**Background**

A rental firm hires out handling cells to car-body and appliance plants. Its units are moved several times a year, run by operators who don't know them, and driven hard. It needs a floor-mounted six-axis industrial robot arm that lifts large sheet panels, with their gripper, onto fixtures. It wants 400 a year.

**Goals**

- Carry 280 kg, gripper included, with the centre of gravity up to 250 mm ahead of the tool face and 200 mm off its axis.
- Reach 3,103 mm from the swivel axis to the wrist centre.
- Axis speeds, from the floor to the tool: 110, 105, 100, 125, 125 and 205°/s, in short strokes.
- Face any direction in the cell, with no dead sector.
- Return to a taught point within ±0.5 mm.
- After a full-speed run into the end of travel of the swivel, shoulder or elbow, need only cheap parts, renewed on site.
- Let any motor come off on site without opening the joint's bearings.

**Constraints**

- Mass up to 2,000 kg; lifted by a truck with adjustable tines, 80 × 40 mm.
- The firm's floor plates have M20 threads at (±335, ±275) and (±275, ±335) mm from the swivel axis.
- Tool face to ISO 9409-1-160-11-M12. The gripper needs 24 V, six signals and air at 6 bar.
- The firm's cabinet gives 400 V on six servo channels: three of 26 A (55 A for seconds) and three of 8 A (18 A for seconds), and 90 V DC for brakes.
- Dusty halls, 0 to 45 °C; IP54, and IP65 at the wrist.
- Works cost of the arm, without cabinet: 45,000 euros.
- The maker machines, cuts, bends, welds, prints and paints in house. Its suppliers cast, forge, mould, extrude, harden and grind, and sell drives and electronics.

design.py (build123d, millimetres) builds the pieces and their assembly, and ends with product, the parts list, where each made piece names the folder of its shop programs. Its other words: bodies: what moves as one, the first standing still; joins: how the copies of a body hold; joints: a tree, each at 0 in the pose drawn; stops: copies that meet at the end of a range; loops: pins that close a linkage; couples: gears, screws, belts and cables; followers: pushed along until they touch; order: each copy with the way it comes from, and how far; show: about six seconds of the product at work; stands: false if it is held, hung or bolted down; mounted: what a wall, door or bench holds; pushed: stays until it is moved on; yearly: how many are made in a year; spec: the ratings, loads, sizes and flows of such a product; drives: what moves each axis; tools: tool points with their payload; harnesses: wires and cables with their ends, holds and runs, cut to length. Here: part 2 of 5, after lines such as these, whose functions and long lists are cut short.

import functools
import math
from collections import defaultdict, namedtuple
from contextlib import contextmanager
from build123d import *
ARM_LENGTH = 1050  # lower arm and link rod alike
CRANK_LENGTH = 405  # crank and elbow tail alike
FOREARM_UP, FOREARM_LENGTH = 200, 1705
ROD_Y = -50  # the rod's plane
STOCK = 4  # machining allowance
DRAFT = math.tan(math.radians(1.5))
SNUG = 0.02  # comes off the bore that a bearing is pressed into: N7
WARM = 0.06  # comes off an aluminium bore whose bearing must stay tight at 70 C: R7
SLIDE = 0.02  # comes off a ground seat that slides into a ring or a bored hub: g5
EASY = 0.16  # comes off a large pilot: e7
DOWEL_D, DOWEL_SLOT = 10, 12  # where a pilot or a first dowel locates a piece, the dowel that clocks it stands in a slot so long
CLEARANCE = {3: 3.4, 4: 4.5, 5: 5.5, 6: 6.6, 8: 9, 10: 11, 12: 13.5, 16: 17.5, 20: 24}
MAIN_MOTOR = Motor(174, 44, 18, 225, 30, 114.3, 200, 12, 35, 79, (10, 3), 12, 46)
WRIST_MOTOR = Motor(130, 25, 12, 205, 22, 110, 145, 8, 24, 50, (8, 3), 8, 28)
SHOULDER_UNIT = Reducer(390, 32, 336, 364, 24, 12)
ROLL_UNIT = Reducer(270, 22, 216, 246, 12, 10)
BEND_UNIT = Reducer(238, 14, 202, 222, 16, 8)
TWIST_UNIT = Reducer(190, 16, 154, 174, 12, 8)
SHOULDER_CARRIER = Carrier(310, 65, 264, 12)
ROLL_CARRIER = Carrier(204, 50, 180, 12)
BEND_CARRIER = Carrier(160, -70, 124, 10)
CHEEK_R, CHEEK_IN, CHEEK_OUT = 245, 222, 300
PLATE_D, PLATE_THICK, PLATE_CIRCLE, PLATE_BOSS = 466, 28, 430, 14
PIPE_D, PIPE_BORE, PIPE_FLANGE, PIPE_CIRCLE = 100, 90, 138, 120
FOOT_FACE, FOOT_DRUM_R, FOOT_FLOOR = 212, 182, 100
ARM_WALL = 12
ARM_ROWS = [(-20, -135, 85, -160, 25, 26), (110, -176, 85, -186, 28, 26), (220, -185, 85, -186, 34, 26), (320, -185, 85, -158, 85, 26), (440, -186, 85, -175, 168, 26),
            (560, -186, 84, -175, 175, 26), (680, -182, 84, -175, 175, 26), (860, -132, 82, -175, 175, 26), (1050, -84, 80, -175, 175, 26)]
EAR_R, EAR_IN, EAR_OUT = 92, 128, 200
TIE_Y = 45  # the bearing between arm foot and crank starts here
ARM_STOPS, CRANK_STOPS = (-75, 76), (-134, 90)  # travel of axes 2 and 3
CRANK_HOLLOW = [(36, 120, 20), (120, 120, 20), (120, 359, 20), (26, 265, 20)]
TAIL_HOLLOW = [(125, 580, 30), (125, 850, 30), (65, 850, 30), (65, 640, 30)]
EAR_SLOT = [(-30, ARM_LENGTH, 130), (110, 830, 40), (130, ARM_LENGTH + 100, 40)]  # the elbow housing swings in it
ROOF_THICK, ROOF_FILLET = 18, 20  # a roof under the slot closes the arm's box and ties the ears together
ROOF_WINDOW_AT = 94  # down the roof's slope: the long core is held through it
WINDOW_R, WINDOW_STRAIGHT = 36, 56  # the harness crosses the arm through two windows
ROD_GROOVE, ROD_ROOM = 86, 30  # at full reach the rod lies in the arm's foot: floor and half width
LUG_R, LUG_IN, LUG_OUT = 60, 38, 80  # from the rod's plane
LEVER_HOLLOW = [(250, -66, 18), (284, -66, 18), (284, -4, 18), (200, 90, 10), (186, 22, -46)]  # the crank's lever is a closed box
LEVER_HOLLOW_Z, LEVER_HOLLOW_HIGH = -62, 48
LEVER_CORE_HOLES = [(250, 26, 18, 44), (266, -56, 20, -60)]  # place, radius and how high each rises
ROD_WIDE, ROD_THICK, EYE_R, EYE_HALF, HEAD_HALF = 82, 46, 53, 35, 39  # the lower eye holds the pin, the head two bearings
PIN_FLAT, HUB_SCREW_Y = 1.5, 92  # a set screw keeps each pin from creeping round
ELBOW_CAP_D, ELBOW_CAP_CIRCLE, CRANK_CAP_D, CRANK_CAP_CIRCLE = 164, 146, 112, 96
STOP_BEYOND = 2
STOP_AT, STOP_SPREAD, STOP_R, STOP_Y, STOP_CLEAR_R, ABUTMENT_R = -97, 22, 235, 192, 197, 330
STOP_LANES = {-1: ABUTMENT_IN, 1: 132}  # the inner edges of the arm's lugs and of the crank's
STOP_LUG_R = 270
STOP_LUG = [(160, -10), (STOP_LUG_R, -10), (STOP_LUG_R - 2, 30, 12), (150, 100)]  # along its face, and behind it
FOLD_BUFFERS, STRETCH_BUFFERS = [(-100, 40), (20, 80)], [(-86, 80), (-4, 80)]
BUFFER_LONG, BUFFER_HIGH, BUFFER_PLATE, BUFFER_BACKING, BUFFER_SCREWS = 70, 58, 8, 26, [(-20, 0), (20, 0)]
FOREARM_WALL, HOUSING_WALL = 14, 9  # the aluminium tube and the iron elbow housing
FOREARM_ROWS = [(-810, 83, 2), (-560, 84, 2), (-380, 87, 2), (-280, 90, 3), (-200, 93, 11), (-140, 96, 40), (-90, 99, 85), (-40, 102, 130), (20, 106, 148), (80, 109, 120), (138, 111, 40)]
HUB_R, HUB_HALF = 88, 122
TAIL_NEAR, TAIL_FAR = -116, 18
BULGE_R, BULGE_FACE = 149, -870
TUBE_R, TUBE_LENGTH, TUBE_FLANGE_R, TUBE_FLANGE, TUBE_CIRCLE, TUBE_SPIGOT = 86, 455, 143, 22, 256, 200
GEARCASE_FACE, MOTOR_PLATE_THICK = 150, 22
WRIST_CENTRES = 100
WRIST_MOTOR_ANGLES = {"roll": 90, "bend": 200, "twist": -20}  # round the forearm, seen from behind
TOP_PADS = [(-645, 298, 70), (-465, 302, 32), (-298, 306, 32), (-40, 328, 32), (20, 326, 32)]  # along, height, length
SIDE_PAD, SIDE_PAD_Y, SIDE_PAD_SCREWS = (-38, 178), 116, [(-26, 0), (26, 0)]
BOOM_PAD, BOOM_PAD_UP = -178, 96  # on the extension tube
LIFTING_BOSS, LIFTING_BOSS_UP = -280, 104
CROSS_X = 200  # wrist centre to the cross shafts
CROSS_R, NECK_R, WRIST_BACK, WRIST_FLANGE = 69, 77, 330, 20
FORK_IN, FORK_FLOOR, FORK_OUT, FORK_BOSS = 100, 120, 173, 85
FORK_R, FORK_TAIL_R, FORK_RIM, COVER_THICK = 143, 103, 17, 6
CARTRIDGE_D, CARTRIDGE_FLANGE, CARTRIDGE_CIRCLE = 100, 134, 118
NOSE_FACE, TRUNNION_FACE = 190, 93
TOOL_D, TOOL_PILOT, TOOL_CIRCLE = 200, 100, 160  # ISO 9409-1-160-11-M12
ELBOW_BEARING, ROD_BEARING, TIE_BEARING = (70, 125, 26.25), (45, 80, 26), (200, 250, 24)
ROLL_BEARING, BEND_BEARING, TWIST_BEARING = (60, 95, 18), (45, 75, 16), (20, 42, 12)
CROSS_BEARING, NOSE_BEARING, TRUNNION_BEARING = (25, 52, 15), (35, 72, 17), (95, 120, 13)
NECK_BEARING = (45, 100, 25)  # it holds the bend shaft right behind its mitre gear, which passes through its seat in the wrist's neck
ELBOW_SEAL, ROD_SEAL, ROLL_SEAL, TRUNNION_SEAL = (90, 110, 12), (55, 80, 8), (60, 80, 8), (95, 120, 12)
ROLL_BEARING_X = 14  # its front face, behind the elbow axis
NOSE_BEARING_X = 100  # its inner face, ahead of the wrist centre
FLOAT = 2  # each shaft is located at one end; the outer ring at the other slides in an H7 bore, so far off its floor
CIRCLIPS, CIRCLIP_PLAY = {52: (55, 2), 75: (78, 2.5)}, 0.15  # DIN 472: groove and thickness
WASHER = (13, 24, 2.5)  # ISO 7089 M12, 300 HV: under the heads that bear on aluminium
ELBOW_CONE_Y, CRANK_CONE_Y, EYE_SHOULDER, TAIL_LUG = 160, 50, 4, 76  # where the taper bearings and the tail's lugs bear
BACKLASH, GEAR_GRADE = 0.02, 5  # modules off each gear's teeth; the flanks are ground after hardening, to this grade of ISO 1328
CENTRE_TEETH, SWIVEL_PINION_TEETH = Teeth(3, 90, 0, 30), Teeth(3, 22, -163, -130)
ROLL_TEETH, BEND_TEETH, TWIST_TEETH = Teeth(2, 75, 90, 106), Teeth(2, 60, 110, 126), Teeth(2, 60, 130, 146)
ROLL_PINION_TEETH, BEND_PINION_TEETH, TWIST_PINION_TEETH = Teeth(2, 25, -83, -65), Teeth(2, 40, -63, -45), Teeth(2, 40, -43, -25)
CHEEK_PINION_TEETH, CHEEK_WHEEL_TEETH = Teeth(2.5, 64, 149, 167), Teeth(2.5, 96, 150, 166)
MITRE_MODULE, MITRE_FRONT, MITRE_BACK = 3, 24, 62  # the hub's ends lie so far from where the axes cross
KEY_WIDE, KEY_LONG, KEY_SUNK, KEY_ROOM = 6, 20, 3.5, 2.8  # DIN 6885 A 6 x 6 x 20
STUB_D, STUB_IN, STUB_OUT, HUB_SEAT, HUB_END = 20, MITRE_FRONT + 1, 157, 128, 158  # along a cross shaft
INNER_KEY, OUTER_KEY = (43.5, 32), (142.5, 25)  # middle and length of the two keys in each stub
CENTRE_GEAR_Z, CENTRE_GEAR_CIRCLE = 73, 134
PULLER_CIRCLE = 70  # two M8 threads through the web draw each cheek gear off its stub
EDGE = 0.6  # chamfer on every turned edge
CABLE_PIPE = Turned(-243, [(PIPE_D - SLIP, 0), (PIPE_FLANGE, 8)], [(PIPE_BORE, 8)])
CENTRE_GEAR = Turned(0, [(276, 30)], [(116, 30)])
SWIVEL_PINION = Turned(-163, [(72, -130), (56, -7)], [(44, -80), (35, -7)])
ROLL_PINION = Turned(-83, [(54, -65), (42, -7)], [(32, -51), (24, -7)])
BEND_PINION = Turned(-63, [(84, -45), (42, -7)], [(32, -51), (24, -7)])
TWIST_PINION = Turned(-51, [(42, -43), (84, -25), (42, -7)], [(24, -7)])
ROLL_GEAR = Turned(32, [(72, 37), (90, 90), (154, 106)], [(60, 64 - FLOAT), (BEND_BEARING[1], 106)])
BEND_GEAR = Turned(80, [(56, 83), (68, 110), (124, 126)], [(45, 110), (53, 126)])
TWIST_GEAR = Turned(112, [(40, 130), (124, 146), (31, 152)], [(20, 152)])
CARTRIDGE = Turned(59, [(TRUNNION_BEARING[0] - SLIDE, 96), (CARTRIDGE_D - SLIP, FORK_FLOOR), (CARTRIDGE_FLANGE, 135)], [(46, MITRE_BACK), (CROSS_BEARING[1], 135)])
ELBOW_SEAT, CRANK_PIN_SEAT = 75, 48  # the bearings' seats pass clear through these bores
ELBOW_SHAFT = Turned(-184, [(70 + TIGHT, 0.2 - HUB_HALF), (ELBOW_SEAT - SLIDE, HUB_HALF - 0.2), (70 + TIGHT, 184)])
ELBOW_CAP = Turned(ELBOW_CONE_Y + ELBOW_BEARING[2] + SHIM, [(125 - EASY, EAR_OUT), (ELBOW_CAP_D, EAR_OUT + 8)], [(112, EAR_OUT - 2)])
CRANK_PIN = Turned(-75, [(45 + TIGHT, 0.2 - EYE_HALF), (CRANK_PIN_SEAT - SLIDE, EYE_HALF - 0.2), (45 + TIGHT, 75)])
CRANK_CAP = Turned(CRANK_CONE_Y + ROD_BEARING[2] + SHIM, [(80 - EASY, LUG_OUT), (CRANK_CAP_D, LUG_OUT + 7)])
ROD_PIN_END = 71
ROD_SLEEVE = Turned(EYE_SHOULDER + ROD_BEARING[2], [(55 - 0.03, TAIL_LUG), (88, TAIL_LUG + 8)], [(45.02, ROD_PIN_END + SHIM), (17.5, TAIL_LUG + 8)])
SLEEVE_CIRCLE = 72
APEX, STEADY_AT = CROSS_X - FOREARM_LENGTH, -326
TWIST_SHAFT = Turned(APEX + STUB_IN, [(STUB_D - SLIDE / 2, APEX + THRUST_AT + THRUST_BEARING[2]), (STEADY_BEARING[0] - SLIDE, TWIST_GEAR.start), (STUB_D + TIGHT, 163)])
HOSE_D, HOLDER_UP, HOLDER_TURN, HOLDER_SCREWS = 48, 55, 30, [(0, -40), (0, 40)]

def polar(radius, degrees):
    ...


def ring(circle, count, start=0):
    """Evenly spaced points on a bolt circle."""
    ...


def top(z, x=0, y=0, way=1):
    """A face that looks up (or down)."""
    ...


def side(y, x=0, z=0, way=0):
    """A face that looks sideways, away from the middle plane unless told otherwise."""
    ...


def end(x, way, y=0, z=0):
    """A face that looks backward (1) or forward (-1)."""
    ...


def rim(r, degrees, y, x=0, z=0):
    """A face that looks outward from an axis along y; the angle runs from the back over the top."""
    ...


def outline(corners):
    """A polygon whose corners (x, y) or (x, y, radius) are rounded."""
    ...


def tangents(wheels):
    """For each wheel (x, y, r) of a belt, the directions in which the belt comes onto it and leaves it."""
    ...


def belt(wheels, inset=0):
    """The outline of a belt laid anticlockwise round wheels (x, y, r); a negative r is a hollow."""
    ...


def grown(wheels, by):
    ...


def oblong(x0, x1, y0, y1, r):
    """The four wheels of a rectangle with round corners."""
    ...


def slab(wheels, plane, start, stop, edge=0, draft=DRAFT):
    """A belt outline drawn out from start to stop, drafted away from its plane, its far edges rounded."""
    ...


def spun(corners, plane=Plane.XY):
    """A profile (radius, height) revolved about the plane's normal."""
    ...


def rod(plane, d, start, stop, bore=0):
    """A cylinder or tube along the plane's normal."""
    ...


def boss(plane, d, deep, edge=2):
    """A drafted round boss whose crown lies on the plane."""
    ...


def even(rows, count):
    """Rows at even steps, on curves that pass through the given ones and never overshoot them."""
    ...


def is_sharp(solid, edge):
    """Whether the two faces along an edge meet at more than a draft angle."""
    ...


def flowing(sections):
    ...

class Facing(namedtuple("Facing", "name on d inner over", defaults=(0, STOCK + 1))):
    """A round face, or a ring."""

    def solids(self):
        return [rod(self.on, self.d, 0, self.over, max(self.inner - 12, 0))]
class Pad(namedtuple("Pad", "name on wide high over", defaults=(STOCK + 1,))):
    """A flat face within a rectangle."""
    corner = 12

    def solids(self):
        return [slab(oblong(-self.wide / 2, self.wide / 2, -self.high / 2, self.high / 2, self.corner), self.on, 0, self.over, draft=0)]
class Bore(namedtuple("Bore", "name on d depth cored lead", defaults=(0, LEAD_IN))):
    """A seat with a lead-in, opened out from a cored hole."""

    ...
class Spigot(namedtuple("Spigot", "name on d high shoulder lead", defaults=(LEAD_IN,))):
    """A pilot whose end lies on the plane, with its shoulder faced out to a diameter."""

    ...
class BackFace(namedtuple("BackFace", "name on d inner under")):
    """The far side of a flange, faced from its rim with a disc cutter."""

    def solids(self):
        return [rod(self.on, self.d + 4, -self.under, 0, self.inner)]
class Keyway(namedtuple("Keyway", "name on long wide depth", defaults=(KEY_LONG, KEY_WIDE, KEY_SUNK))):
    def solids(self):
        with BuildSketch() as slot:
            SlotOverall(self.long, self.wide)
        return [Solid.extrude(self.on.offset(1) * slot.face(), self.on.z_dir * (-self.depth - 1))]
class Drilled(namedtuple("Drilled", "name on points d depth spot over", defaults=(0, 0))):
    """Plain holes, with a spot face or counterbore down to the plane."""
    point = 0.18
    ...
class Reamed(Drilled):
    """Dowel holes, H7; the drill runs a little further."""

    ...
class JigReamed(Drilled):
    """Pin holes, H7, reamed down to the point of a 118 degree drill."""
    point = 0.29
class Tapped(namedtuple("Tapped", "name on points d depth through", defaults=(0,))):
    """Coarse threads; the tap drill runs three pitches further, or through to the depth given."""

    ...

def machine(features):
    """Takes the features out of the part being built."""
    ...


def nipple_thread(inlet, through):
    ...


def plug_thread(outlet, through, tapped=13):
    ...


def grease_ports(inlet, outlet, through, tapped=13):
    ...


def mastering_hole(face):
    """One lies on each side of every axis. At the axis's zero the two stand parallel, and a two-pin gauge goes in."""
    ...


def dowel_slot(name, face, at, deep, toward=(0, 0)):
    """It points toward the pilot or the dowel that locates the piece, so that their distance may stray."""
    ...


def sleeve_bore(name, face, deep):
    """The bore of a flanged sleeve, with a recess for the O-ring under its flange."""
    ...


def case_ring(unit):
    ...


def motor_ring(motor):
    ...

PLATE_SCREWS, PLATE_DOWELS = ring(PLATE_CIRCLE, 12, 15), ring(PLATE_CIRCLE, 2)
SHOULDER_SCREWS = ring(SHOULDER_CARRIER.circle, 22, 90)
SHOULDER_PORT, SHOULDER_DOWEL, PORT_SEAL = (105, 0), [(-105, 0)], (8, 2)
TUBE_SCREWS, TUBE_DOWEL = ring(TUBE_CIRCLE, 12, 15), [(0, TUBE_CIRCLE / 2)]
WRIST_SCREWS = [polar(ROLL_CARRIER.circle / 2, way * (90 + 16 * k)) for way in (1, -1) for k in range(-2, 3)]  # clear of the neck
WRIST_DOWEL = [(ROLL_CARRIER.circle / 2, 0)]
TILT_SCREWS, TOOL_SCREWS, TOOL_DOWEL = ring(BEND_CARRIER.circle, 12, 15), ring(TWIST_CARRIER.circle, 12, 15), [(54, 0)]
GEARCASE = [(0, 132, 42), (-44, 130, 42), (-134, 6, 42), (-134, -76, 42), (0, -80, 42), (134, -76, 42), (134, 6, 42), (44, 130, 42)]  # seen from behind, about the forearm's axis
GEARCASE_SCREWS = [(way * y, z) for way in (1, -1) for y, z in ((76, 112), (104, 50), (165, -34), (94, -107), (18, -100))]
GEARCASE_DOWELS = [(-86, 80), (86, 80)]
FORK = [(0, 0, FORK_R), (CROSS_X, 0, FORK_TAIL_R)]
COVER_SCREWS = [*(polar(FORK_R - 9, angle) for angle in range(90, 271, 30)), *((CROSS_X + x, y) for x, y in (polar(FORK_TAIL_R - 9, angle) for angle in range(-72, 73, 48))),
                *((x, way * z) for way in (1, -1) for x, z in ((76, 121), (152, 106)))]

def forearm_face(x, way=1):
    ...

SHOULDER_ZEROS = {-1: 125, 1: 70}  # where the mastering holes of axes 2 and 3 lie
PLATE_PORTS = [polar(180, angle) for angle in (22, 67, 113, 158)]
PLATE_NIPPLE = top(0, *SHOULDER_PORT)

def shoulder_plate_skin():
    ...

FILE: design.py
def shoulder_plate_cuts():
    back, seat = top(-PLATE_THICK, way=-1), CHEEK_OUT - FOOT_FACE - SHOULDER_CARRIER.face
    return [Facing("Back", back, PLATE_D + 14, SHOULDER_CARRIER.d - 10),
            Spigot("Rim", back, PLATE_D - EASY, PLATE_THICK + 0.5, PLATE_D + 14),
            Facing("Middle", back, SHOULDER_CARRIER.d, 96), Bore("Carrier pilot", back, SHOULDER_CARRIER.d, PLATE_THICK - seat, 100),
            dowel_slot("Carrier dowel slot", top(-seat, way=-1), *SHOULDER_DOWEL, 13),
            Facing("Boss", top(PLATE_BOSS), 318, 100),
            Bore("Motor well", top(PLATE_BOSS), 236, PLATE_BOSS, 102),
            Bore("Motor pilot", top(0), MAIN_MOTOR.pilot, seat + 1, 102),
            Tapped("Motor screws", top(0), motor_ring(MAIN_MOTOR), MAIN_MOTOR.screw, 20, seat + 2),
            Drilled("Carrier screws", top(PLATE_BOSS), SHOULDER_SCREWS, CLEARANCE[12], PLATE_BOSS + seat + 1),
            Drilled("Cheek screws", top(-13), PLATE_SCREWS, CLEARANCE[12], PLATE_THICK - 12, 22, 17),
            Reamed("Dowels", top(0), PLATE_DOWELS, 10, PLATE_THICK + 2),
            Tapped("Jacking threads", top(0), [polar(PLATE_CIRCLE / 2, angle) for angle in (60, 120, 240, 300)], 10, PLATE_THICK + 3, PLATE_THICK + 6),
            Tapped("Guard threads", top(7), PLATE_PORTS, 6, 12), nipple_thread(PLATE_NIPPLE, seat + 2)]


def make_shoulder_plate():
    with BuildPart() as plate:
        add(shoulder_plate_skin())
        machine(shoulder_plate_cuts())
    return plate.part


# ================================================================ lower arm and crank: the shoulder axis is y
FOOT_PROFILE = [(0, FOOT_FACE + STOCK), (CHEEK_R, FOOT_FACE + STOCK), (CHEEK_R, 196, 5), (206, 188, 6), (204, 172, 6), (FOOT_DRUM_R, 160, 10), (FOOT_DRUM_R, 88, 20)]
NEAR, FAR = side(0, way=-1), side(0, way=1)


def reducer_room(plane):
    r = SHOULDER_UNIT.pilot / 2 - STOCK
    return spun([(0, FOOT_FLOOR), (r, FOOT_FLOOR, 8), (r, FOOT_FACE + 110), (0, FOOT_FACE + 110)], plane)


def lug_angles(way):
    """Where the faces of the two stop lugs lie on the arm's foot (-1) or on the crank (1)."""
    low, high = sorted(-way * limit for limit in (ARM_STOPS if way < 0 else CRANK_STOPS))
    return STOP_AT + STOP_SPREAD - low + STOP_BEYOND, 360 + STOP_AT - STOP_SPREAD - high - STOP_BEYOND


def stop_lugs(way):
    inner = STOP_LANES[way]
    with BuildPart() as lugs:
        for angle, sense in zip(lug_angles(way), (1, -1)):
            extrude(Plane.XZ.location * Rot(0, 0, angle) * outline([(r, sense * behind, *corner) for r, behind, *corner in STOP_LUG]), CHEEK_IN, both=True)
        add(spun([(0, inner - 6), (ABUTMENT_R, inner + 4), (ABUTMENT_R, FOOT_FACE + STOCK), (0, FOOT_FACE + STOCK)], side(0, way=way)), mode=Mode.INTERSECT)
    return lugs.solids()


def stop_way(way):
    """The room that the abutment and its cups sweep, from one lug round to the other."""
    low, high = lug_angles(way)
    inner, outer = way * (STOP_LANES[way] - (11 if way < 0 else 4)), way * CHEEK_IN
    with BuildPart() as room:
        revolve(Rot(0, -low, 0) * outline([(STOP_CLEAR_R, inner), (ABUTMENT_R, inner), (ABUTMENT_R, outer), (STOP_CLEAR_R, outer)]), Axis.Y, 360 - high + low)
    return room.part


def foot_outlet(way):
    """It opens behind the reducer's open back."""
    return rim(FOOT_DRUM_R, 235, way * (FOOT_FLOOR + 8))


def foot_cuts(way):
    face = side(way * FOOT_FACE)
    return [Facing("Reducer face", face, 2 * STOP_LUG_R + 6, SHOULDER_UNIT.pilot - 12), mastering_hole(rim(CHEEK_R, SHOULDER_ZEROS[way], way * (FOOT_FACE - 7))),
            Bore("Reducer pilot", face, SHOULDER_UNIT.pilot, 22, SHOULDER_UNIT.pilot - 2 * STOCK),
            Tapped("Reducer screws", face, case_ring(SHOULDER_UNIT), SHOULDER_UNIT.screw, 22), plug_thread(foot_outlet(way), 22)]


def arm_section(along, front, back, near, far, r):
    """A box with round corners, its sides drafted from the parting at x = 0."""
    return top(along) * outline([(front, near - front * DRAFT, r), (0, near), (back, near + back * DRAFT, r), (back, far - back * DRAFT, r), (0, far), (front, far + front * DRAFT, r)])


ARM_CLIPS = [end(FOOT_DRUM_R + 28, 1, -129, 0), end(92, 1, -112, 400), side(182, -20, 890)]
ARM_WINDOWS = [end(78.5, 1, -100, 497), side(167.5, 0, 735)]  # in the middle of their walls
WINDOW = [(0, way * WINDOW_STRAIGHT / 2, WINDOW_R) for way in (-1, 1)]
ROOF = rim(EAR_SLOT[0][2], tangents(EAR_SLOT)[0][1], 0, *EAR_SLOT[0][:2])  # the slot's floor, looking down into the arm
ROOF_WINDOW = Plane(ROOF.from_local_coords((0, ROOF_WINDOW_AT)), ROOF.y_dir, ROOF.z_dir)
EAR_NIPPLES = [rim(EAR_R, 20, way * 151, 0, ARM_LENGTH) for way in (1, -1)]  # between each seal and its bearing
LUG_NIPPLES = [rim(LUG_R, -50, ROD_Y + way * 51.5, CRANK_LENGTH) for way in (1, -1)]


def link_seats():
    """The seats on the roof of the crank's hollow and on the floor of the tail's, each with the width of its buffer."""
    for (x, z, r), angle, buffers in ((CRANK_HOLLOW[-1], -45, FOLD_BUFFERS), (TAIL_HOLLOW[-1], 0, STRETCH_BUFFERS)):
        for y, wide in buffers:
            corner = rim(-r, angle, y, x, z)
            yield Plane(corner.from_local_coords((0, BUFFER_LONG / 2 + 4)), corner.y_dir, corner.z_dir), wide


def crank_hollow(wall=0):
    with BuildPart() as hollow:
        add(slab(grown(CRANK_HOLLOW, wall), Plane.XZ, -160, 160, draft=0))
        split(bisect_by=Plane((0, ROD_Y - LUG_OUT - wall, 0), z_dir=(2 * DRAFT, 1, 0)))
    return hollow.part


def rod_groove(wall=0):
    half = ROD_ROOM + 3 + wall
    return slab(oblong(-half, half, -230, 230, 10), end(ROD_GROOVE + 110, 1, ROD_Y), -110 - wall, 0, edge=5)


@functools.cache
def lower_arm_skin():
    spigot = TIE_BEARING[0] / 2 + STOCK
    with BuildPart() as skin:
        add(flowing([arm_section(*row) for row in even(ARM_ROWS, 23)]))
        add(crank_hollow(), mode=Mode.SUBTRACT)
        add(spun([*FOOT_PROFILE, (146, -TIE_Y), (spigot, -TIE_Y - STOCK), (spigot, -TIE_Y - TIE_BEARING[2] - STOCK), (0, -TIE_Y - TIE_BEARING[2] - STOCK)], NEAR))
        add(slab(oblong(-164, 64, 100, 280, 10), NEAR, 170, 200, draft=0) & rod(NEAR, 2 * CHEEK_R - 12, 170, 200))  # a web fills the slit between the arm's side and its flange
        add(stop_lugs(-1))
        add([stop_way(-1), rod_groove()], mode=Mode.SUBTRACT)
        add(rod(side(0, 0, ARM_LENGTH, 1), 2 * EAR_R, -EAR_OUT - STOCK, EAR_OUT + STOCK))
        for pad, deep in zip(ARM_CLIPS, (34, 14, 14)):
            add(boss(pad, 26, deep))
    return skin.part


@functools.cache
def lower_arm_room():
    """The hollow under its roof, the slot between the ears and two cable windows."""
    rows = [(along, front + ARM_WALL, back - ARM_WALL, near + ARM_WALL, far - ARM_WALL - 3, 16) for along, front, back, near, far, _ in ARM_ROWS[1:-2]]
    rows = [(60, -110, 70, -170, 10, 16), *rows[1:], (800, -138, 70, -160, 160, 16), (960, -92, 68, -EAR_IN + 8, EAR_IN - 8, 16)]
    with BuildPart() as room:
        add(flowing([arm_section(*row) for row in even(rows, 19)]))
        split(bisect_by=ROOF.offset(ROOF_THICK))
        fillet(room.faces().filter_by(ROOF).edges(), ARM_WALL / 2)
        add(rod(NEAR, 2 * FOOT_DRUM_R - 4, FOOT_FLOOR - 14, 250), mode=Mode.SUBTRACT)
        add(rod(NEAR, 408, 162, 250), mode=Mode.SUBTRACT)
        add(crank_hollow(ARM_WALL), mode=Mode.SUBTRACT)
        add(slab(grown(TAIL_HOLLOW, ARM_WALL), Plane.XZ, -EAR_IN - ARM_WALL, EAR_IN + ARM_WALL, draft=0), mode=Mode.SUBTRACT)
        for seat, wide in link_seats():
            add(slab(oblong(-42, 42, -wide / 2 - 28, wide / 2 + 28, 10), seat, -BUFFER_BACKING, 0, draft=0), mode=Mode.SUBTRACT)
        add(spun([(0, FOOT_FLOOR - 14), (166, FOOT_FLOOR - 14, 8), (137, -24, 8), (80, -24), (80, -150), (0, -150)], NEAR))
        add(rod_groove(ARM_WALL + 4), mode=Mode.SUBTRACT)
        add(slab(TAIL_HOLLOW, Plane.XZ, -EAR_IN, EAR_IN, draft=0))
        add(slab(EAR_SLOT, Plane.XZ, -EAR_IN, EAR_IN, edge=ROOF_FILLET, draft=0))
        add(slab(WINDOW, ROOF_WINDOW, -ROOF_THICK, 2 * ROOF_THICK, draft=0))
        add(rod(side(0, 0, ARM_LENGTH, 1), ELBOW_SEAL[1] - 2 * STOCK, -EAR_OUT - 60, EAR_OUT + 60))
        add([slab(WINDOW, wall, -24, 62, draft=0) for wall in ARM_WINDOWS])
    return room.part


def lower_arm_cuts():
    tie = side(TIE_Y + TIE_BEARING[2])
    cuts = [*foot_cuts(-1), Facing("Spigot end", tie, TIE_BEARING[0] + 12, 156), Spigot("Tie bearing seat", tie, TIE_BEARING[0] + 0.03, TIE_BEARING[2], 300),
            Spigot("Tie bearing shoulder", side(TIE_Y), TIE_BEARING[0] + 14, 4, 300, 0)]
    for way in (-1, 1):
        ear = side(way * EAR_OUT, 0, ARM_LENGTH)
        cuts += [Facing("Ear", ear, 2 * EAR_R + 4, 98), Bore("Elbow bearing seat", ear, ELBOW_BEARING[1], 45, ELBOW_SEAL[1] - 2 * STOCK),
                 Bore("Elbow seal seat", ear.offset(-45), ELBOW_SEAL[1], EAR_OUT - EAR_IN - 44, ELBOW_SEAL[1] - 2 * STOCK),
                 Tapped("Cap screws", ear, ring(ELBOW_CAP_CIRCLE, 4, 45), 8, 16)]
    cuts += [nipple_thread(inlet, EAR_R - ELBOW_SEAL[1] / 2 + 2) for inlet in EAR_NIPPLES]
    cuts += [Tapped("Buffer screws", seat, BUFFER_SCREWS, 8, 15) for seat, _ in link_seats()]
    return cuts + [Tapped("Clip screw", pad, [(0, 0)], 6, 12) for pad in ARM_CLIPS]


def make_lower_arm():
    with BuildPart() as arm:
        add(lower_arm_skin())
        add(lower_arm_room(), mode=Mode.SUBTRACT)
        add(reducer_room(NEAR), mode=Mode.SUBTRACT)
        machine(lower_arm_cuts())
    return arm.part


CRANK_BOSS = side(ROD_Y - LUG_OUT + 6, 296, -30)


@functools.cache
def crank_skin():
    near, far = ROD_Y - LUG_OUT + 10, ROD_Y + LUG_OUT - 10
    with BuildPart() as lever:
        extrude(belt([(30, 80, 20), (176, 22, -30), (234, near + 20, 20), (500, near + 20, 20), (500, far - 20, 20), (350, far + 70, -70), (140, 152, 24), (30, 156, 20)]), 150, both=True, taper=1.5)
        add(slab([(90, -10, 122), (300, -40, 66), (CRANK_LENGTH, 0, LUG_R - 5), (345, 353, -300)], Plane.XZ, -200, 200, draft=0), mode=Mode.INTERSECT)
        split(bisect_by=end(70, 1))
        split(bisect_by=end(CRANK_LENGTH + 42, -1))
        fillet([edge for edge in lever.edges().filter_by(Plane.YZ, reverse=True) if is_sharp(lever.part, edge)], 10)
    with BuildPart() as skin:
        add(spun([*FOOT_PROFILE, (146, TIE_Y - STOCK), (0, TIE_Y - STOCK)], FAR))
        add([lever.part, *stop_lugs(1)])
        add(stop_way(1), mode=Mode.SUBTRACT)
        add(rod(side(ROD_Y, CRANK_LENGTH), 2 * LUG_R, -LUG_OUT - STOCK, LUG_OUT + STOCK))
        add(boss(CRANK_BOSS, 26, 10))
    return skin.part


def crank_rooms():
    """The reducer's room, the tie bearing's, the slot in which the rod swings, and the lever's hollow, which is roofed under that slot and cored from below."""
    with BuildPart() as slot:
        add(slab([(CRANK_LENGTH + 10, -10, 82), (520, 90, 30), (225, 100, 30)], Plane.XZ, -ROD_Y - LUG_IN, -ROD_Y + LUG_IN, draft=0))
        add(rod(side(ROD_Y, CRANK_LENGTH), ROD_BEARING[1] - 2 * STOCK, -LUG_OUT - 50, LUG_OUT + 50))
        add(slab([(200, 48, 28), (400, -22, 28), (300, 100, 28), (200, 100, 28)], Plane.XZ, -ROD_Y - ROD_ROOM, -ROD_Y + ROD_ROOM, draft=0))
    with BuildPart() as hollow:
        add(slab(LEVER_HOLLOW, top(LEVER_HOLLOW_Z), -LEVER_HOLLOW_HIGH / 2, LEVER_HOLLOW_HIGH / 2, edge=9))
        for x, y, r, high in LEVER_CORE_HOLES:
            add(spun([(0, -150), (r, -150), (r, high, 10), (0, high)], top(0, x, y)))
    return [reducer_room(FAR), spun([(0, -30), (121, -30), (121, 64), (110, 64), (110, FOOT_FLOOR - 14, 6), (0, FOOT_FLOOR - 14)], FAR), slot.part, hollow.part]


def crank_cuts():
    tie = side(TIE_Y, way=-1)
    cuts = [*foot_cuts(1), Facing("Tie face", tie, 304, 238), Bore("Tie bearing seat", tie, TIE_BEARING[1] + 2 * SLIDE, TIE_BEARING[2] + FLOAT, 218),
            Bore("Tie bearing relief", tie.offset(-TIE_BEARING[2] - FLOAT), TIE_BEARING[1] - 14, 2, 218, 0), Tapped("Transport lock thread", CRANK_BOSS, [(0, 0)], 10, 15),
            *(nipple_thread(inlet, LUG_R - ROD_BEARING[1] / 2 + 2) for inlet in LUG_NIPPLES)]
    for way in (-1, 1):
        lug = side(ROD_Y + way * LUG_OUT, CRANK_LENGTH)
        cuts += [Facing("Lug", lug, 2 * LUG_R + 2, 68), Tapped("Cap screws", lug, ring(CRANK_CAP_CIRCLE, 8, 22.5), 6, 12),
                 Bore("Rod bearing seat", lug, ROD_BEARING[1], LUG_OUT - LUG_IN + 1, ROD_BEARING[1] - 2 * STOCK)]
    return cuts


def make_crank():
    with BuildPart() as crank:
        add(crank_skin())
        add(crank_rooms(), mode=Mode.SUBTRACT)
        machine(crank_cuts())
    return crank.part

@functools.cache
def link_rod_skin():
    with BuildPart() as skin:
        add(slab([(0, 0, ROD_WIDE / 2), (0, ARM_LENGTH, ROD_WIDE / 2)], Plane.XZ, -ROD_THICK / 2, ROD_THICK / 2, edge=6))
        for z, hole, high in ((0, CRANK_PIN_SEAT / 2 - STOCK, EYE_HALF + STOCK), (ARM_LENGTH, 34, HEAD_HALF + STOCK)):
            add(spun([(0, -high), (EYE_R - 1, -high), (EYE_R, 0), (EYE_R - 1, high), (0, high)], side(0, 0, z, 1)))
            add(spun([(0, -high), (hole + 1, -high), (hole, 0), (hole + 1, high), (0, high)], side(0, 0, z, 1)), mode=Mode.SUBTRACT)
        for z in (665, 735):  # bosses for a user's cable clips
            add(boss(side(-ROD_THICK / 2 - 8, 18, z), 24, 12))
    return skin.part


ROD_NIPPLE = rim(EYE_R, 30, 0, 0, ARM_LENGTH)


def link_rod_cuts():
    cuts = [Facing("Eye", side(way * half, 0, z), 2 * EYE_R + 4, 28, HEAD_HALF - half + STOCK + 1) for way in (1, -1) for z, half in ((0, EYE_HALF), (ARM_LENGTH, HEAD_HALF))]
    cuts += [Bore("Bearing seat", side(way * HEAD_HALF, 0, ARM_LENGTH), ROD_BEARING[1] - 2 * SNUG, HEAD_HALF - EYE_SHOULDER, 68) for way in (1, -1)]
    return cuts + [Bore("Pin seat", side(EYE_HALF), CRANK_PIN_SEAT, 2 * EYE_HALF + 0.5, CRANK_PIN_SEAT - 2 * STOCK), Tapped("Clip threads", side(-ROD_THICK / 2 - 8, 18), [(0, 665), (0, 735)], 8, 14),
                   Tapped("Set screw", top(-EYE_R, way=-1), [(0, 0)], 12, EYE_R - CRANK_PIN_SEAT / 2 + 4), nipple_thread(ROD_NIPPLE, 22)]


def make_link_rod():
    with BuildPart() as link:
        add(link_rod_skin())
        machine(link_rod_cuts())
    return link.part


# ================================================================ elbow housing: the elbow axis is y, the forearm points to -x
def forearm_section(x, r, belly):
    return forearm_face(x) * belt([(0, 0, r), (0, -belly, r - belly * DRAFT)])


def pinion_face(axis, x):
    y, z = polar(WRIST_CENTRES, WRIST_MOTOR_ANGLES[axis])
    return end(x, 1, y, FOREARM_UP + z)


def gearcase_flange():
    with BuildPart() as flange:
        add(slab(GEARCASE, forearm_face(GEARCASE_FACE + STOCK, -1), 0, 40, draft=0))
        split(bisect_by=Plane((GEARCASE_FACE - 28, 0, 0), z_dir=(1, -DRAFT, 0)))
        fillet(flange.faces().sort_by(Axis.X)[0].edges(), 6)
        split(bisect_by=FAR)
        mirror(about=Plane.XZ)
    return flange.part


def top_pad(x, high, long, half):
    """A drafted pad across the top of the forearm."""
    return slab(oblong(x - long / 2 - 1, x + long / 2 + 1, high - 66, high + STOCK, 4), Plane.XZ, -half, half, edge=2)


@functools.cache
def elbow_housing_skin():
    with BuildPart() as skin:
        add(flowing([forearm_section(*row) for row in even(FOREARM_ROWS, 28)]))
        add(spun([(0, BULGE_FACE - STOCK), (BULGE_R, BULGE_FACE - STOCK), (BULGE_R, -834, 12), (92, -782, 50), (76, -735), (0, -735)], forearm_face(0)))
        add(spun([(0, -HUB_HALF - STOCK), (HUB_R - 3, -HUB_HALF - STOCK), (HUB_R, 0), (HUB_R - 3, HUB_HALF + STOCK), (0, HUB_HALF + STOCK)], FAR))
        add(slab([(10, 10, 76), (195, -318, -300), (CRANK_LENGTH, 0, 60), (200, 126, -60), (60, 44, 50)], Plane.XZ, -TAIL_FAR, -TAIL_NEAR, edge=10))
        add(slab([(58, 40, 20), (120, 50, 16), (120, 146, 16), (70, 138, 24)], Plane.XZ, 0, -TAIL_NEAR - 1, edge=9))  # the tail's side runs up into the gear case
        add(boss(side(ROD_Y - TAIL_LUG - STOCK, CRANK_LENGTH), 74, 20))
        add(boss(side(ROD_Y + TAIL_LUG + STOCK, CRANK_LENGTH), 92, 20))
        add(gearcase_flange())
        for axis in WRIST_MOTOR_ANGLES:  # a lobe round each pinion
            add(spun([(0, 72), (56, 78, 12), (58, 135), (0, 135)], pinion_face(axis, 0)))
        for x, high, long in TOP_PADS:
            add(top_pad(x, high, long, 52))
        add(slab([(-58, 40, 20), (4, 40, 20), (-10, 176, 20), (-66, 176, 20)], Plane.XZ, -110, 110, edge=3))  # a flat rises from the hub to the side pad
        add(slab([(SIDE_PAD[0] + x, SIDE_PAD[1], 14) for x, _ in SIDE_PAD_SCREWS], Plane.XZ, -SIDE_PAD_Y - STOCK, SIDE_PAD_Y + STOCK))
    return skin.part


@functools.cache
def elbow_housing_room():
    """The hollow forearm, a bulkhead for the roll shaft's bearing, a rib that takes the tail's far flange to the hub, and the gear case."""
    rows = [(x, r - HOUSING_WALL, max(belly - 8, 2)) for x, r, belly in FOREARM_ROWS[:-1]] + [(124, 96, 52)]
    with BuildPart() as room:
        add(flowing([forearm_section(*row) for row in even(rows, 26)]))
        add(rod(FAR, 116, -HUB_HALF, HUB_HALF), mode=Mode.SUBTRACT)
        add(slab([(0, 0, 100), (110, -34, 62), (110, 90, 30), (-110, 90, 30), (-110, -34, 62)], forearm_face(-8), 0, GEARCASE_FACE, draft=0), mode=Mode.SUBTRACT)
        add(slab(oblong(4, GEARCASE_FACE, -90, 150, 10), Plane.XZ, 5 - TAIL_FAR, 25 - TAIL_FAR, draft=0), mode=Mode.SUBTRACT)
        add(spun([(0, BULGE_FACE - 110), (TUBE_SPIGOT / 2 - STOCK, BULGE_FACE - 110), (TUBE_SPIGOT / 2 - STOCK, -815, 20), (60, -775), (0, -775)], forearm_face(0)))
        add(spun([(0, -20), (36, -20), (36, 36), (88, 38, 12), (94, 110, 8), (84, 122), (84, GEARCASE_FACE + 90), (0, GEARCASE_FACE + 90)], forearm_face(0)))
        for axis in WRIST_MOTOR_ANGLES:
            add(spun([(0, 82), (46, 88, 6), (46, GEARCASE_FACE + 90), (0, GEARCASE_FACE + 90)], pinion_face(axis, 0)))
    return room.part


def elbow_housing_slots():
    """The tail is a channel, open below for the rod and wider round its head; the hub is cored through."""
    r = ELBOW_SEAT / 2
    with BuildPart() as channel:
        add(slab([(124, -70, 30), (490, -70, 30), (490, 90, 30), (290, 90, 30), (240, 62, -20), (164, 18, 24)], Plane.XZ, -ROD_Y - ROD_ROOM, -ROD_Y + ROD_ROOM, draft=0))
        add(slab(oblong(CRANK_LENGTH - EYE_R - 9, 510, -90, 110, 20), side(ROD_Y), -HEAD_HALF - 3, HEAD_HALF + 3, edge=6, draft=0))
    return [channel.part, spun([(0, -180), (r - STOCK, -180), (r - STOCK, -66), (r + 4, -58), (r + 4, 58), (r - STOCK, 66), (r - STOCK, 180), (0, 180)], FAR)]


GEARCASE_PORTS = top(FOREARM_UP + WRIST_CENTRES + 57.5, 106), side(107.5, 48, FOREARM_UP)  # the key for the roll gear's set screw goes in through the outlet
HUB_SCREW = top(PIN_FLAT - ELBOW_SEAT / 2 - 25, 0, HUB_SCREW_Y, -1)


def elbow_housing_cuts():
    front, back = forearm_face(BULGE_FACE, -1), forearm_face(GEARCASE_FACE)
    cuts = []
    for way in (1, -1):
        hub, pad, lug = side(way * HUB_HALF), side(way * SIDE_PAD_Y, *SIDE_PAD), side(ROD_Y + way * TAIL_LUG, CRANK_LENGTH)
        cuts += [Facing("Hub", hub, 2 * HUB_R + 4, 58), Bore("Elbow shaft seat", hub, ELBOW_SEAT, 64, ELBOW_SEAT - 2 * STOCK),
                 Pad("Side pad", pad, 90, 36), Tapped("Side pad threads", pad, SIDE_PAD_SCREWS, 8, 14),
                 Facing("Tail lug", lug, 96), Bore("Rod pin seat", lug, ROD_SEAL[0], TAIL_LUG - HEAD_HALF)]
    cuts += [Tapped("Sleeve screws", side(ROD_Y + TAIL_LUG, CRANK_LENGTH), ring(SLEEVE_CIRCLE, 4, 45), 6, 14), Tapped("Tail threads", side(TAIL_NEAR), [(275, 36), (305, 36)], 8, 12),
             *grease_ports(*GEARCASE_PORTS, 24, 18), Drilled("Set screw way", HUB_SCREW.offset(28), [(0, 0)], 13, 28), Tapped("Set screw", HUB_SCREW, [(0, 0)], 12, 28),
             Pad("Gear case face", forearm_face(GEARCASE_FACE).shift_origin((GEARCASE_FACE, 0, FOREARM_UP + 30)), 364, 304, STOCK + 1),
             Facing("Bulkhead", forearm_face(ROLL_BEARING_X + ROLL_BEARING[2] + 2), 110, 68, 5),
             Bore("Roll bearing seat", forearm_face(ROLL_BEARING_X + ROLL_BEARING[2] + 2), ROLL_BEARING[1], ROLL_BEARING[2] + 2 + FLOAT, 72),
             Bore("Roll seal seat", forearm_face(ROLL_BEARING_X - FLOAT), ROLL_SEAL[1], 12 - FLOAT, 72),
             Tapped("Motor plate screws", back, GEARCASE_SCREWS, 8, 16), Reamed("Motor plate dowels", back, GEARCASE_DOWELS, 10, 13),
             Facing("Tube face", front, 2 * BULGE_R + 4, TUBE_SPIGOT - 12), Bore("Tube pilot", front, TUBE_SPIGOT, 10, TUBE_SPIGOT - 2 * STOCK),
             Tapped("Tube screws", front, TUBE_SCREWS, 12, 27), Reamed("Tube dowel", front, TUBE_DOWEL, 10, 13)]
    for x, high, long in TOP_PADS:
        cuts += [Pad("Top pad", top(high, x), long + 14, 118), Tapped("Top pad threads", top(high, x), HOLDER_SCREWS, 8, 14)]
    return cuts


def make_elbow_housing():
    with BuildPart() as housing:
        add(elbow_housing_skin())
        add(elbow_housing_room(), mode=Mode.SUBTRACT)
        add(elbow_housing_slots(), mode=Mode.SUBTRACT)
        machine(elbow_housing_cuts())
    return housing.part


# ================================================================ forearm tube: its rear face on x = 0
@functools.cache
def forearm_tube_skin():
    nose, spigot = -TUBE_LENGTH - STOCK, TUBE_SPIGOT / 2 + STOCK
    with BuildPart() as skin:
        add(spun([(0, nose), (TUBE_FLANGE_R, nose), (TUBE_FLANGE_R, -420, 12), (TUBE_R, -350, 90), (TUBE_R, -62, 70), (112, -TUBE_FLANGE - 8, 4), (TUBE_FLANGE_R, -TUBE_FLANGE - 2),
                  (TUBE_FLANGE_R, STOCK), (spigot, STOCK), (spigot, 8 + STOCK), (0, 8 + STOCK)], end(0, 1)))
        add(top_pad(BOOM_PAD, BOOM_PAD_UP, 90, 42))
        add(spun([(0, 74), (36, 74), (16, LIFTING_BOSS_UP, 3), (0, LIFTING_BOSS_UP)], top(0, LIFTING_BOSS)))
    return skin.part


def forearm_tube_room():
    front, back, bore = ROLL_UNIT.pilot / 2 - STOCK, TUBE_SPIGOT / 2 - FOREARM_WALL, TUBE_R - FOREARM_WALL
    return spun([(0, -TUBE_LENGTH - 80), (front, -TUBE_LENGTH - 80), (front, -394, 10), (bore, -355, 60), (bore, -50, 60), (back, -20, 20), (back, 80), (0, 80)], end(0, 1))


BOOM_SCREWS = [(x, y) for x in (-30, 30) for y in (-28, 28)]


def forearm_tube_cuts():
    front, back = end(-TUBE_LENGTH, -1), end(8, 1)
    return [Facing("Spigot end", back, TUBE_SPIGOT + 12, 166), Spigot("Spigot", back, TUBE_SPIGOT - EASY, 8, 2 * TUBE_FLANGE_R + 4),
            BackFace("Screw seat", end(-TUBE_FLANGE, 1), 2 * TUBE_FLANGE_R, TUBE_CIRCLE - WASHER[1] - 2, 8),
            Drilled("Flange screws", end(0, 1), TUBE_SCREWS, CLEARANCE[12], TUBE_FLANGE + 5), Reamed("Flange dowel", end(0, 1), TUBE_DOWEL, 10, 14),
            Facing("Reducer face", front, 2 * TUBE_FLANGE_R + 4, ROLL_UNIT.pilot - 12), Bore("Reducer pilot", front, ROLL_UNIT.pilot, 16, ROLL_UNIT.pilot - 2 * STOCK),
            Tapped("Reducer screws", front, case_ring(ROLL_UNIT), ROLL_UNIT.screw, 26),
            Pad("Boom pad", top(BOOM_PAD_UP, BOOM_PAD), 104, 98), Tapped("Boom screws", top(BOOM_PAD_UP, BOOM_PAD), BOOM_SCREWS, 8, 17),
            Tapped("Lifting thread", top(LIFTING_BOSS_UP, LIFTING_BOSS), [(0, 0)], 12, 18), mastering_hole(side(TUBE_FLANGE_R, 15 - TUBE_LENGTH))]


def make_forearm_tube():
    with BuildPart() as tube:
        add(forearm_tube_skin())
        add(forearm_tube_room(), mode=Mode.SUBTRACT)
        machine(forearm_tube_cuts())
    return tube.part


# ================================================================ motor plate: the motors stand on z = 0
def wrist_motor_seats():
    return [top(0, *polar(WRIST_CENTRES, angle)) for angle in WRIST_MOTOR_ANGLES.values()]


@functools.cache
def motor_plate_skin():
    r, under = WRIST_MOTOR.pilot / 2 - STOCK, -MOTOR_PLATE_THICK - STOCK
    with BuildPart() as skin:
        add(slab(GEARCASE, top(under), 0, STOCK - under))
        add([spun([(0, under), (r - 1, under), (r, STOCK), (0, STOCK)], seat) for seat in wrist_motor_seats()], mode=Mode.SUBTRACT)
    return skin.part


def motor_plate_cuts():
    back = top(-MOTOR_PLATE_THICK, way=-1)
    cuts = [Pad("Gear case face", top(-MOTOR_PLATE_THICK, 0, 26, -1), 364, 310), Bore("Twist bearing seat", back, TWIST_BEARING[1], TWIST_BEARING[2] + 2 * FLOAT), Pad("Motor face", top(0, 0, 26), 364, 310),
            Drilled("Gear case screws", top(-9), GEARCASE_SCREWS, CLEARANCE[8], MOTOR_PLATE_THICK - 8, 15, 9), Reamed("Dowel", top(0), GEARCASE_DOWELS[:1], DOWEL_D, MOTOR_PLATE_THICK + 1),
            dowel_slot("Dowel slot", top(0), GEARCASE_DOWELS[1], MOTOR_PLATE_THICK + 0.5, GEARCASE_DOWELS[0])]
    for seat in wrist_motor_seats():
        cuts += [Bore("Motor pilot", seat, WRIST_MOTOR.pilot, MOTOR_PLATE_THICK + 0.5, 100), Tapped("Motor screws", seat, motor_ring(WRIST_MOTOR), WRIST_MOTOR.screw, 15)]
    return cuts


def make_motor_plate():
    with BuildPart() as plate:
        add(motor_plate_skin())
        machine(motor_plate_cuts())
    return plate.part


# ================================================================ wrist body: a fork with a gear case in each cheek, about the wrist centre
def ridged(solid, face):
    """Drafts an upright face both ways from the parting at z = 0."""
    for way in (1, -1):
        solid = solid.split(Plane(face.origin, z_dir=face.z_dir + (0, 0, way * DRAFT)), Keep.BOTTOM)
    return solid


@functools.cache
def wrist_body_skin():
    flange = WRIST_BACK - WRIST_FLANGE - 1.5
    with BuildPart() as skin:
        add(spun([(0, -FORK_IN - 5), (CROSS_R + 14, -FORK_IN - 5), (CROSS_R, -FORK_IN + 14, 20), (CROSS_R, FORK_IN - 14, 20), (CROSS_R + 14, FORK_IN + 5), (0, FORK_IN + 5)], side(0, CROSS_X, 0, 1)))
        add(spun([(0, CROSS_X - 55), (30, CROSS_X - 55), (NECK_R, CROSS_X - 12, 40), (NECK_R, CROSS_X + 70, 60), (CROSS_R + 1, flange - 20, 20), (CROSS_R + 1, flange - 3, 10),
                  (110, flange), (110, WRIST_BACK + 5 + STOCK), (0, WRIST_BACK + 5 + STOCK)], end(0, 1)))  # the neck is thickest where it takes in the cross tube
        crown = side(FORK_BOSS, way=-1)  # a boss for the reducer's threads
        add(ridged(boss(crown.offset(1), BEND_UNIT.rim + 8, FORK_FLOOR - FORK_BOSS), crown))
        for way in (1, -1):
            add(slab(FORK, side(way * (FORK_IN + 14)), 0, FORK_OUT + STOCK - FORK_IN - 14))
            add(ridged(slab(FORK, side(way * (FORK_IN + 14)), -14.5, 0, edge=12), side(way * FORK_IN, way=-way)))
    return skin.part


def wrist_body_rooms():
    """The neck, and each cheek's gear room with its way through to the fork."""
    r, floor = CARTRIDGE_D / 2 - STOCK, FORK_FLOOR + STOCK
    seat, mouth = NECK_BEARING[1] / 2, WRIST_BACK + 5 + STOCK - CROSS_X
    with BuildPart() as neck:
        add(spun([(0, -floor), (r, -floor), (r, -58), (51, -53), (51, 53), (r, 58), (r, floor), (0, floor)], side(0, CROSS_X, 0, 1)))
        add(spun([(0, 0), (seat + 0.5, 0), (seat + 0.5, MITRE_BACK - 8), (seat - STOCK, MITRE_BACK - 2), (seat - STOCK, mouth), (0, mouth)], end(CROSS_X, 1)))
    rooms = [neck.part]
    for way, hole, inner in ((1, BEND_UNIT.pilot / 2 - STOCK, FORK_BOSS), (-1, r, FORK_IN)):
        with BuildPart() as cheek:
            add(slab(grown(FORK, -FORK_RIM), side(way * (FORK_OUT + STOCK)), FORK_FLOOR - FORK_OUT, 0, edge=3))
            add(ridged(spun([(0, inner - 1), (hole - 1, inner - 1), (hole, floor), (0, floor)], side(0, way=way)), side(way * inner, way=-way)))
        rooms.append(cheek.part)
    return rooms


CARTRIDGE_SCREWS = ring(CARTRIDGE_CIRCLE, 6, 30)
WRIST_PORTS = [(top(z, x, y), top(-z, x, y, -1)) for x, y, z in ((0, 142, FORK_R - 0.5), (0, -142, FORK_R - 0.5), (CROSS_X + 20, 0, NECK_R))]  # each cheek, and the mitre gears in the neck


def wrist_body_cuts():
    back, seat = end(WRIST_BACK, 1), side(FORK_FLOOR)
    cuts = [*(cut for ports in WRIST_PORTS[:2] for cut in grease_ports(*ports, 23, 20.5)), *grease_ports(*WRIST_PORTS[2], 31),
            mastering_hole(side(110, WRIST_BACK - WRIST_FLANGE / 2)), mastering_hole(top(FORK_R, 0, -FORK_IN - 14))]
    for way in (1, -1):
        cuts += [Pad("Cover face", side(way * FORK_OUT, 80), 460, 300), Tapped("Cover screws", side(way * FORK_OUT), COVER_SCREWS, 6, 12)]
    cuts += [Facing("Reducer seat", seat, BEND_UNIT.rim + 4, 190), Bore("Reducer pilot", seat, BEND_UNIT.pilot, FORK_FLOOR - FORK_BOSS + 1, BEND_UNIT.pilot - 2 * STOCK),
             Tapped("Reducer screws", seat, case_ring(BEND_UNIT), BEND_UNIT.screw, 23)]
    for way, x, deep in ((1, CROSS_X, 66), (-1, CROSS_X, 66), (-1, 0, 20)):
        floor = side(way * FORK_FLOOR, x)
        cuts += [Facing("Cartridge seat", floor, CARTRIDGE_FLANGE + 4, 88), *sleeve_bore("Cartridge bore", floor, deep),
                 Tapped("Cartridge screws", floor, CARTRIDGE_SCREWS, 6, 12)]
    return cuts + [Facing("Flange", back.offset(5), 224, 88), Bore("Carrier pilot", back.offset(5), ROLL_CARRIER.d, 5, 90), BackFace("Screw seat", back.offset(-WRIST_FLANGE), 220, ROLL_CARRIER.circle - WASHER[1] - 1, 5),
                   Bore("Neck bearing seat", back, NECK_BEARING[1], WRIST_BACK - CROSS_X - MITRE_BACK + 9, NECK_BEARING[1] - 2 * STOCK),
                   Drilled("Carrier screws", back, WRIST_SCREWS, CLEARANCE[12], WRIST_FLANGE + 2), Reamed("Carrier dowel", back, WRIST_DOWEL, 10, 13)]


def make_wrist_body():
    with BuildPart() as body:
        add(wrist_body_skin())
        add(wrist_body_rooms(), mode=Mode.SUBTRACT)
        machine(wrist_body_cuts())
    return body.part


# ================================================================ tilting housing: its nose points to -x
TILT_FACE, TILT_R = FORK_FLOOR + BEND_CARRIER.face, 74
TILT_PORTS = top(TILT_R, 0, -30), top(-TILT_R, 0, -30, -1)


@functools.cache
def tilting_housing_skin():
    nose, flange = NOSE_FACE + STOCK, TWIST_UNIT.rim / 2
    with BuildPart() as skin:
        add(spun([(0, -TRUNNION_FACE - STOCK), (TILT_R, -TRUNNION_FACE - STOCK), (TILT_R, 10, 20), (87, 28, 8), (87, TILT_FACE + 4 + STOCK), (0, TILT_FACE + 4 + STOCK)], FAR))
        add(spun([(0, 0), (52, 0), (52, 106, 20), (flange, 146, 12), (flange, nose), (0, nose)], end(0, -1)))
    return skin.part


def tilting_housing_room():
    r = TWIST_UNIT.pilot / 2 - STOCK
    with BuildPart() as room:
        add(spun([(0, -TRUNNION_FACE - STOCK), (56, -TRUNNION_FACE - STOCK), (56, 12), (44, 37, 5), (0, 37)], FAR))
        add(spun([(0, 0), (33.5, 0), (33.5, 122), (44, 122), (r, 147, 6), (r, NOSE_FACE + STOCK), (0, NOSE_FACE + STOCK)], end(0, -1)))
    return room.part


def tilting_housing_cuts():
    nose, drive, trunnion = end(-NOSE_FACE, -1), side(TILT_FACE + 4), side(-TRUNNION_FACE)
    return [Facing("Nose", nose, TWIST_UNIT.rim + 4, 142), Bore("Reducer pilot", nose, TWIST_UNIT.pilot, 16, TWIST_UNIT.pilot - 2 * STOCK),
            Bore("Nose bearing seat", end(-122, -1), NOSE_BEARING[1], 122 - NOSE_BEARING_X + FLOAT, 67), Tapped("Reducer screws", nose, case_ring(TWIST_UNIT), TWIST_UNIT.screw, 21),
            Facing("Drive face", drive, 178), Bore("Carrier pilot", drive, BEND_CARRIER.d, 4), Tapped("Carrier screws", side(TILT_FACE), TILT_SCREWS, BEND_CARRIER.screw, 18),
            Bore("Anvil way", side(TILT_FACE), 40, 14, lead=0),
            Facing("Trunnion face", trunnion, 152, 108), Bore("Trunnion bearing seat", trunnion, TRUNNION_BEARING[1] - WARM, 27, 112), *grease_ports(*TILT_PORTS, 21),
            mastering_hole(top(TILT_R, 0, -52)), mastering_hole(side(TWIST_UNIT.rim / 2, 24 - NOSE_FACE))]


def make_tilting_housing():
    with BuildPart() as housing:
        add(tilting_housing_skin())
        add(tilting_housing_room(), mode=Mode.SUBTRACT)
        machine(tilting_housing_cuts())
    return housing.part


# ================================================================ turned pieces and gears
def contour(start, steps, way):
    """The points (radius, height) along an outside (1) or a bore (-1), with a chamfer on every edge that stands out."""
    points, radii = [], [-way * math.inf, *(d / 2 for d, _ in steps), -way * math.inf]
    for k, (d, stop) in enumerate(steps):
        r = d / 2
        before, after = (way * (r - radii[n]) > 1.5 * EDGE for n in (k, k + 2))
        points += [(r - way * EDGE, start), (r, start + EDGE)] if before else [(r, start)]
        points += [(r, stop - EDGE), (r - way * EDGE, stop)] if after else [(r, stop)]
        start = stop
    return points


def turned(sizes):
    stop, inner = sizes.outside[-1][1], contour(sizes.start, sizes.bore, -1)
    if not sizes.bore:
        inner = [(0, sizes.start), (0, stop)]
    elif sizes.bore[-1][1] < stop:  # a blind recess
        d, floor = sizes.bore[-1]
        inner[-2:] = [(d / 2, floor), (0, floor), (0, stop)]
    return spun(contour(sizes.start, sizes.outside, 1) + inner[::-1])


def tooth_gap(module, count, backlash):
    """The gap between two 20 degree involute teeth, centred on +x."""
    pitch = module * count / 2
    base, root, tip = pitch * math.cos(math.radians(20)), pitch - 1.25 * module, pitch + 1.1 * module
    unwound = lambda r: math.sqrt(r * r - base * base) / base - math.acos(base / r)
    half = lambda r: math.degrees((math.pi * module / 2 + backlash) / 2 / pitch + unwound(max(r, base)) - unwound(pitch))
    low = max(base, pitch - module)
    with BuildSketch() as gap:
        with BuildLine():
            for way in (1, -1):
                ThreePointArc(*[polar(r, way * half(r)) for r in (low, (low + tip) / 2, tip)])
            Polyline(*[polar(r, way * half(r)) for r, way in ((low, 1), (root, 1), (root, -1), (low, -1))])
            Polyline(polar(tip, half(tip)), (tip + module, 0), polar(tip, -half(tip)))
        make_face()
    return gap.face()


def hub_keyway(sizes):
    """Width, reach from the axis, start and stop of the keyway through a gear's narrowest bore: DIN 6885."""
    d, stop = min(sizes.bore)
    start = max([sizes.start] + [z for _, z in sizes.bore if z < stop])
    wide, room = {motor.shaft: (motor.key[0], motor.key[1] + 0.3) for motor in (MAIN_MOTOR, WRIST_MOTOR)}.get(d, (KEY_WIDE, KEY_ROOM))
    return wide, d / 2 + room, start, stop


def key_slots(wide, reach, start, stop, keys=1):
    """One keyway, or two that face each other."""
    return Solid.make_box(keys * reach, wide, stop - start, top(start, reach - keys * reach, -wide / 2))


def key_seat(d, z, long=KEY_LONG, way=1):
    return Keyway("Keyway", Plane((way * d / 2, 0, z), (0, 0, 1), (way, 0, 0)), long)


def twin_seats(z, long):
    return [key_seat(STUB_D, z, long, way) for way in (1, -1)]


def circlip_groove(bore, z):
    d, thick = CIRCLIPS[bore]
    return rod(top(z), d, 0, thick + CIRCLIP_PLAY)


def spur_gear(sizes, teeth, cuts=(), keys=1):
    with BuildPart() as gear:
        add(turned(sizes))
        gap = Solid.extrude(top(teeth.start - 0.5) * tooth_gap(teeth.module, teeth.count, BACKLASH * teeth.module), (0, 0, teeth.stop - teeth.start + 1))
        with PolarLocations(0, teeth.count, 180 / teeth.count):
            add(gap, mode=Mode.SUBTRACT)
        if keys:
            add(key_slots(*hub_keyway(sizes), keys), mode=Mode.SUBTRACT)
        if cuts:
            machine(cuts)
    return gear.part


def lathe_piece(sizes, cuts=()):
    with BuildPart() as part:
        add(turned(sizes))
        if cuts:
            machine(cuts)
    return part.part


def set_screw_thread(hub, bore, z):
    """Opposite the key."""
    return [Tapped("Set screw", end(-hub / 2, -1, 0, z), [(0, 0)], 6, (hub - bore) / 2 + 3)]


def puller_threads(teeth):
    """Across the keys."""
    web = teeth.stop - teeth.start
    return [Tapped("Puller threads", top(teeth.stop), ring(PULLER_CIRCLE, 2, 90), 8, web + 3)]


def flange_holes(sizes, circle, count, screw):
    (_, under), (_, face) = sizes.outside[-2:]
    return [Drilled("Screw holes", top(face), ring(circle, count, 180 / count), CLEARANCE[screw], face - under + 0.5)]


def pin_cuts(sizes, seat, z, screw):
    """A sunk flat for the set screw, and a thread in each end that draws the cones on and the pin out."""
    return [Keyway("Set screw flat", Plane((0, seat / 2, z), (0, 0, 1), (0, 1, 0)), 22, 13, PIN_FLAT),
            *(Tapped("Puller thread", top(-way * sizes.start, way=way), [(0, 0)], screw, 2 * screw) for way in (1, -1))]


INNER_SEATS, OUTER_SEATS = twin_seats(*INNER_KEY), twin_seats(*OUTER_KEY)
INNER_END, OUTER_END = Tapped("Inner end screw", top(STUB_IN, way=-1), [(0, 0)], 8, 18), Tapped("Outer end screw", top(STUB_OUT), [(0, 0)], 8, 18)
ELBOW_SHAFT_CUTS, CRANK_PIN_CUTS = pin_cuts(ELBOW_SHAFT, ELBOW_SEAT, HUB_SCREW_Y, 16), pin_cuts(CRANK_PIN, CRANK_PIN_SEAT, 0, 12)
ROLL_SHAFT_CUTS, BEND_SHAFT_CUTS = [key_seat(60, z) for z in (-1262, 47)], [key_seat(45, z) for z in (APEX + 49, 96)]
TWIST_KEY_AT = MITRE_FRONT + 0.2 + INNER_KEY[1] / 2  # the end washer shuts these keys in
TWIST_SHAFT_CUTS = [key_seat(STUB_D, 132), *twin_seats(APEX + TWIST_KEY_AT - 4, INNER_KEY[1] + 8),  # these run out at the end, so that the keys slide in under the bend shaft
                    INNER_END._replace(on=top(TWIST_SHAFT.start, way=-1))]
CENTRE_GEAR_CUTS = [Drilled("Screw holes", top(21), ring(CENTRE_GEAR_CIRCLE, 6), CLEARANCE[8], 21.5, 14, 9)]
ROLL_GEAR_CUTS, BEND_GEAR_CUTS, TWIST_GEAR_CUTS = set_screw_thread(90, 60, 48), set_screw_thread(68, 45, 95), set_screw_thread(40, 20, 120)
CHEEK_PINION_CUTS, CHEEK_WHEEL_CUTS = puller_threads(CHEEK_PINION_TEETH), puller_threads(CHEEK_WHEEL_TEETH)
CABLE_PIPE_CUTS, CARTRIDGE_CUTS = flange_holes(CABLE_PIPE, PIPE_CIRCLE, 4, 6), flange_holes(CARTRIDGE, CARTRIDGE_CIRCLE, 6, 6)
ELBOW_CAP_CUTS, CRANK_CAP_CUTS = flange_holes(ELBOW_CAP, ELBOW_CAP_CIRCLE, 4, 8), flange_holes(CRANK_CAP, CRANK_CAP_CIRCLE, 8, 6)
ROD_SLEEVE_CUTS, ROD_PIN_CUTS = flange_holes(ROD_SLEEVE, SLEEVE_CIRCLE, 4, 6), [Tapped("Draw screw", top(ROD_PIN_END), [(0, 0)], 16, 26)]
CROSS_SHAFT_CUTS = [*INNER_SEATS, *OUTER_SEATS, INNER_END, OUTER_END]

TOOL_FLANGE_CUTS = [Drilled("Carrier screws", top(-19), TOOL_SCREWS, CLEARANCE[10], 16.5, 17, 11), Tapped("Tool threads", top(0), ring(TOOL_CIRCLE, 12)[1:], 12, 20, 29),
                    Reamed("Tool dowel", top(0), ring(TOOL_CIRCLE, 1), 12, 14), JigReamed("Carrier dowel", top(-35, way=-1), TOOL_DOWEL, 10, 13), mastering_hole(end(-TOOL_D / 2, -1, 0, -14))]


def make_centre_gear():
    return spur_gear(CENTRE_GEAR, CENTRE_TEETH, CENTRE_GEAR_CUTS, keys=0)


def make_swivel_pinion():
    return spur_gear(SWIVEL_PINION, SWIVEL_PINION_TEETH)


def make_roll_pinion():
    return spur_gear(ROLL_PINION, ROLL_PINION_TEETH)


def make_bend_pinion():
    return spur_gear(BEND_PINION, BEND_PINION_TEETH)


def make_twist_pinion():
    return spur_gear(TWIST_PINION, TWIST_PINION_TEETH)


def make_roll_gear():
    return spur_gear(ROLL_GEAR, ROLL_TEETH, ROLL_GEAR_CUTS)


def make_bend_gear():
    return spur_gear(BEND_GEAR, BEND_TEETH, BEND_GEAR_CUTS)


def make_twist_gear():
    return spur_gear(TWIST_GEAR, TWIST_TEETH, TWIST_GEAR_CUTS)
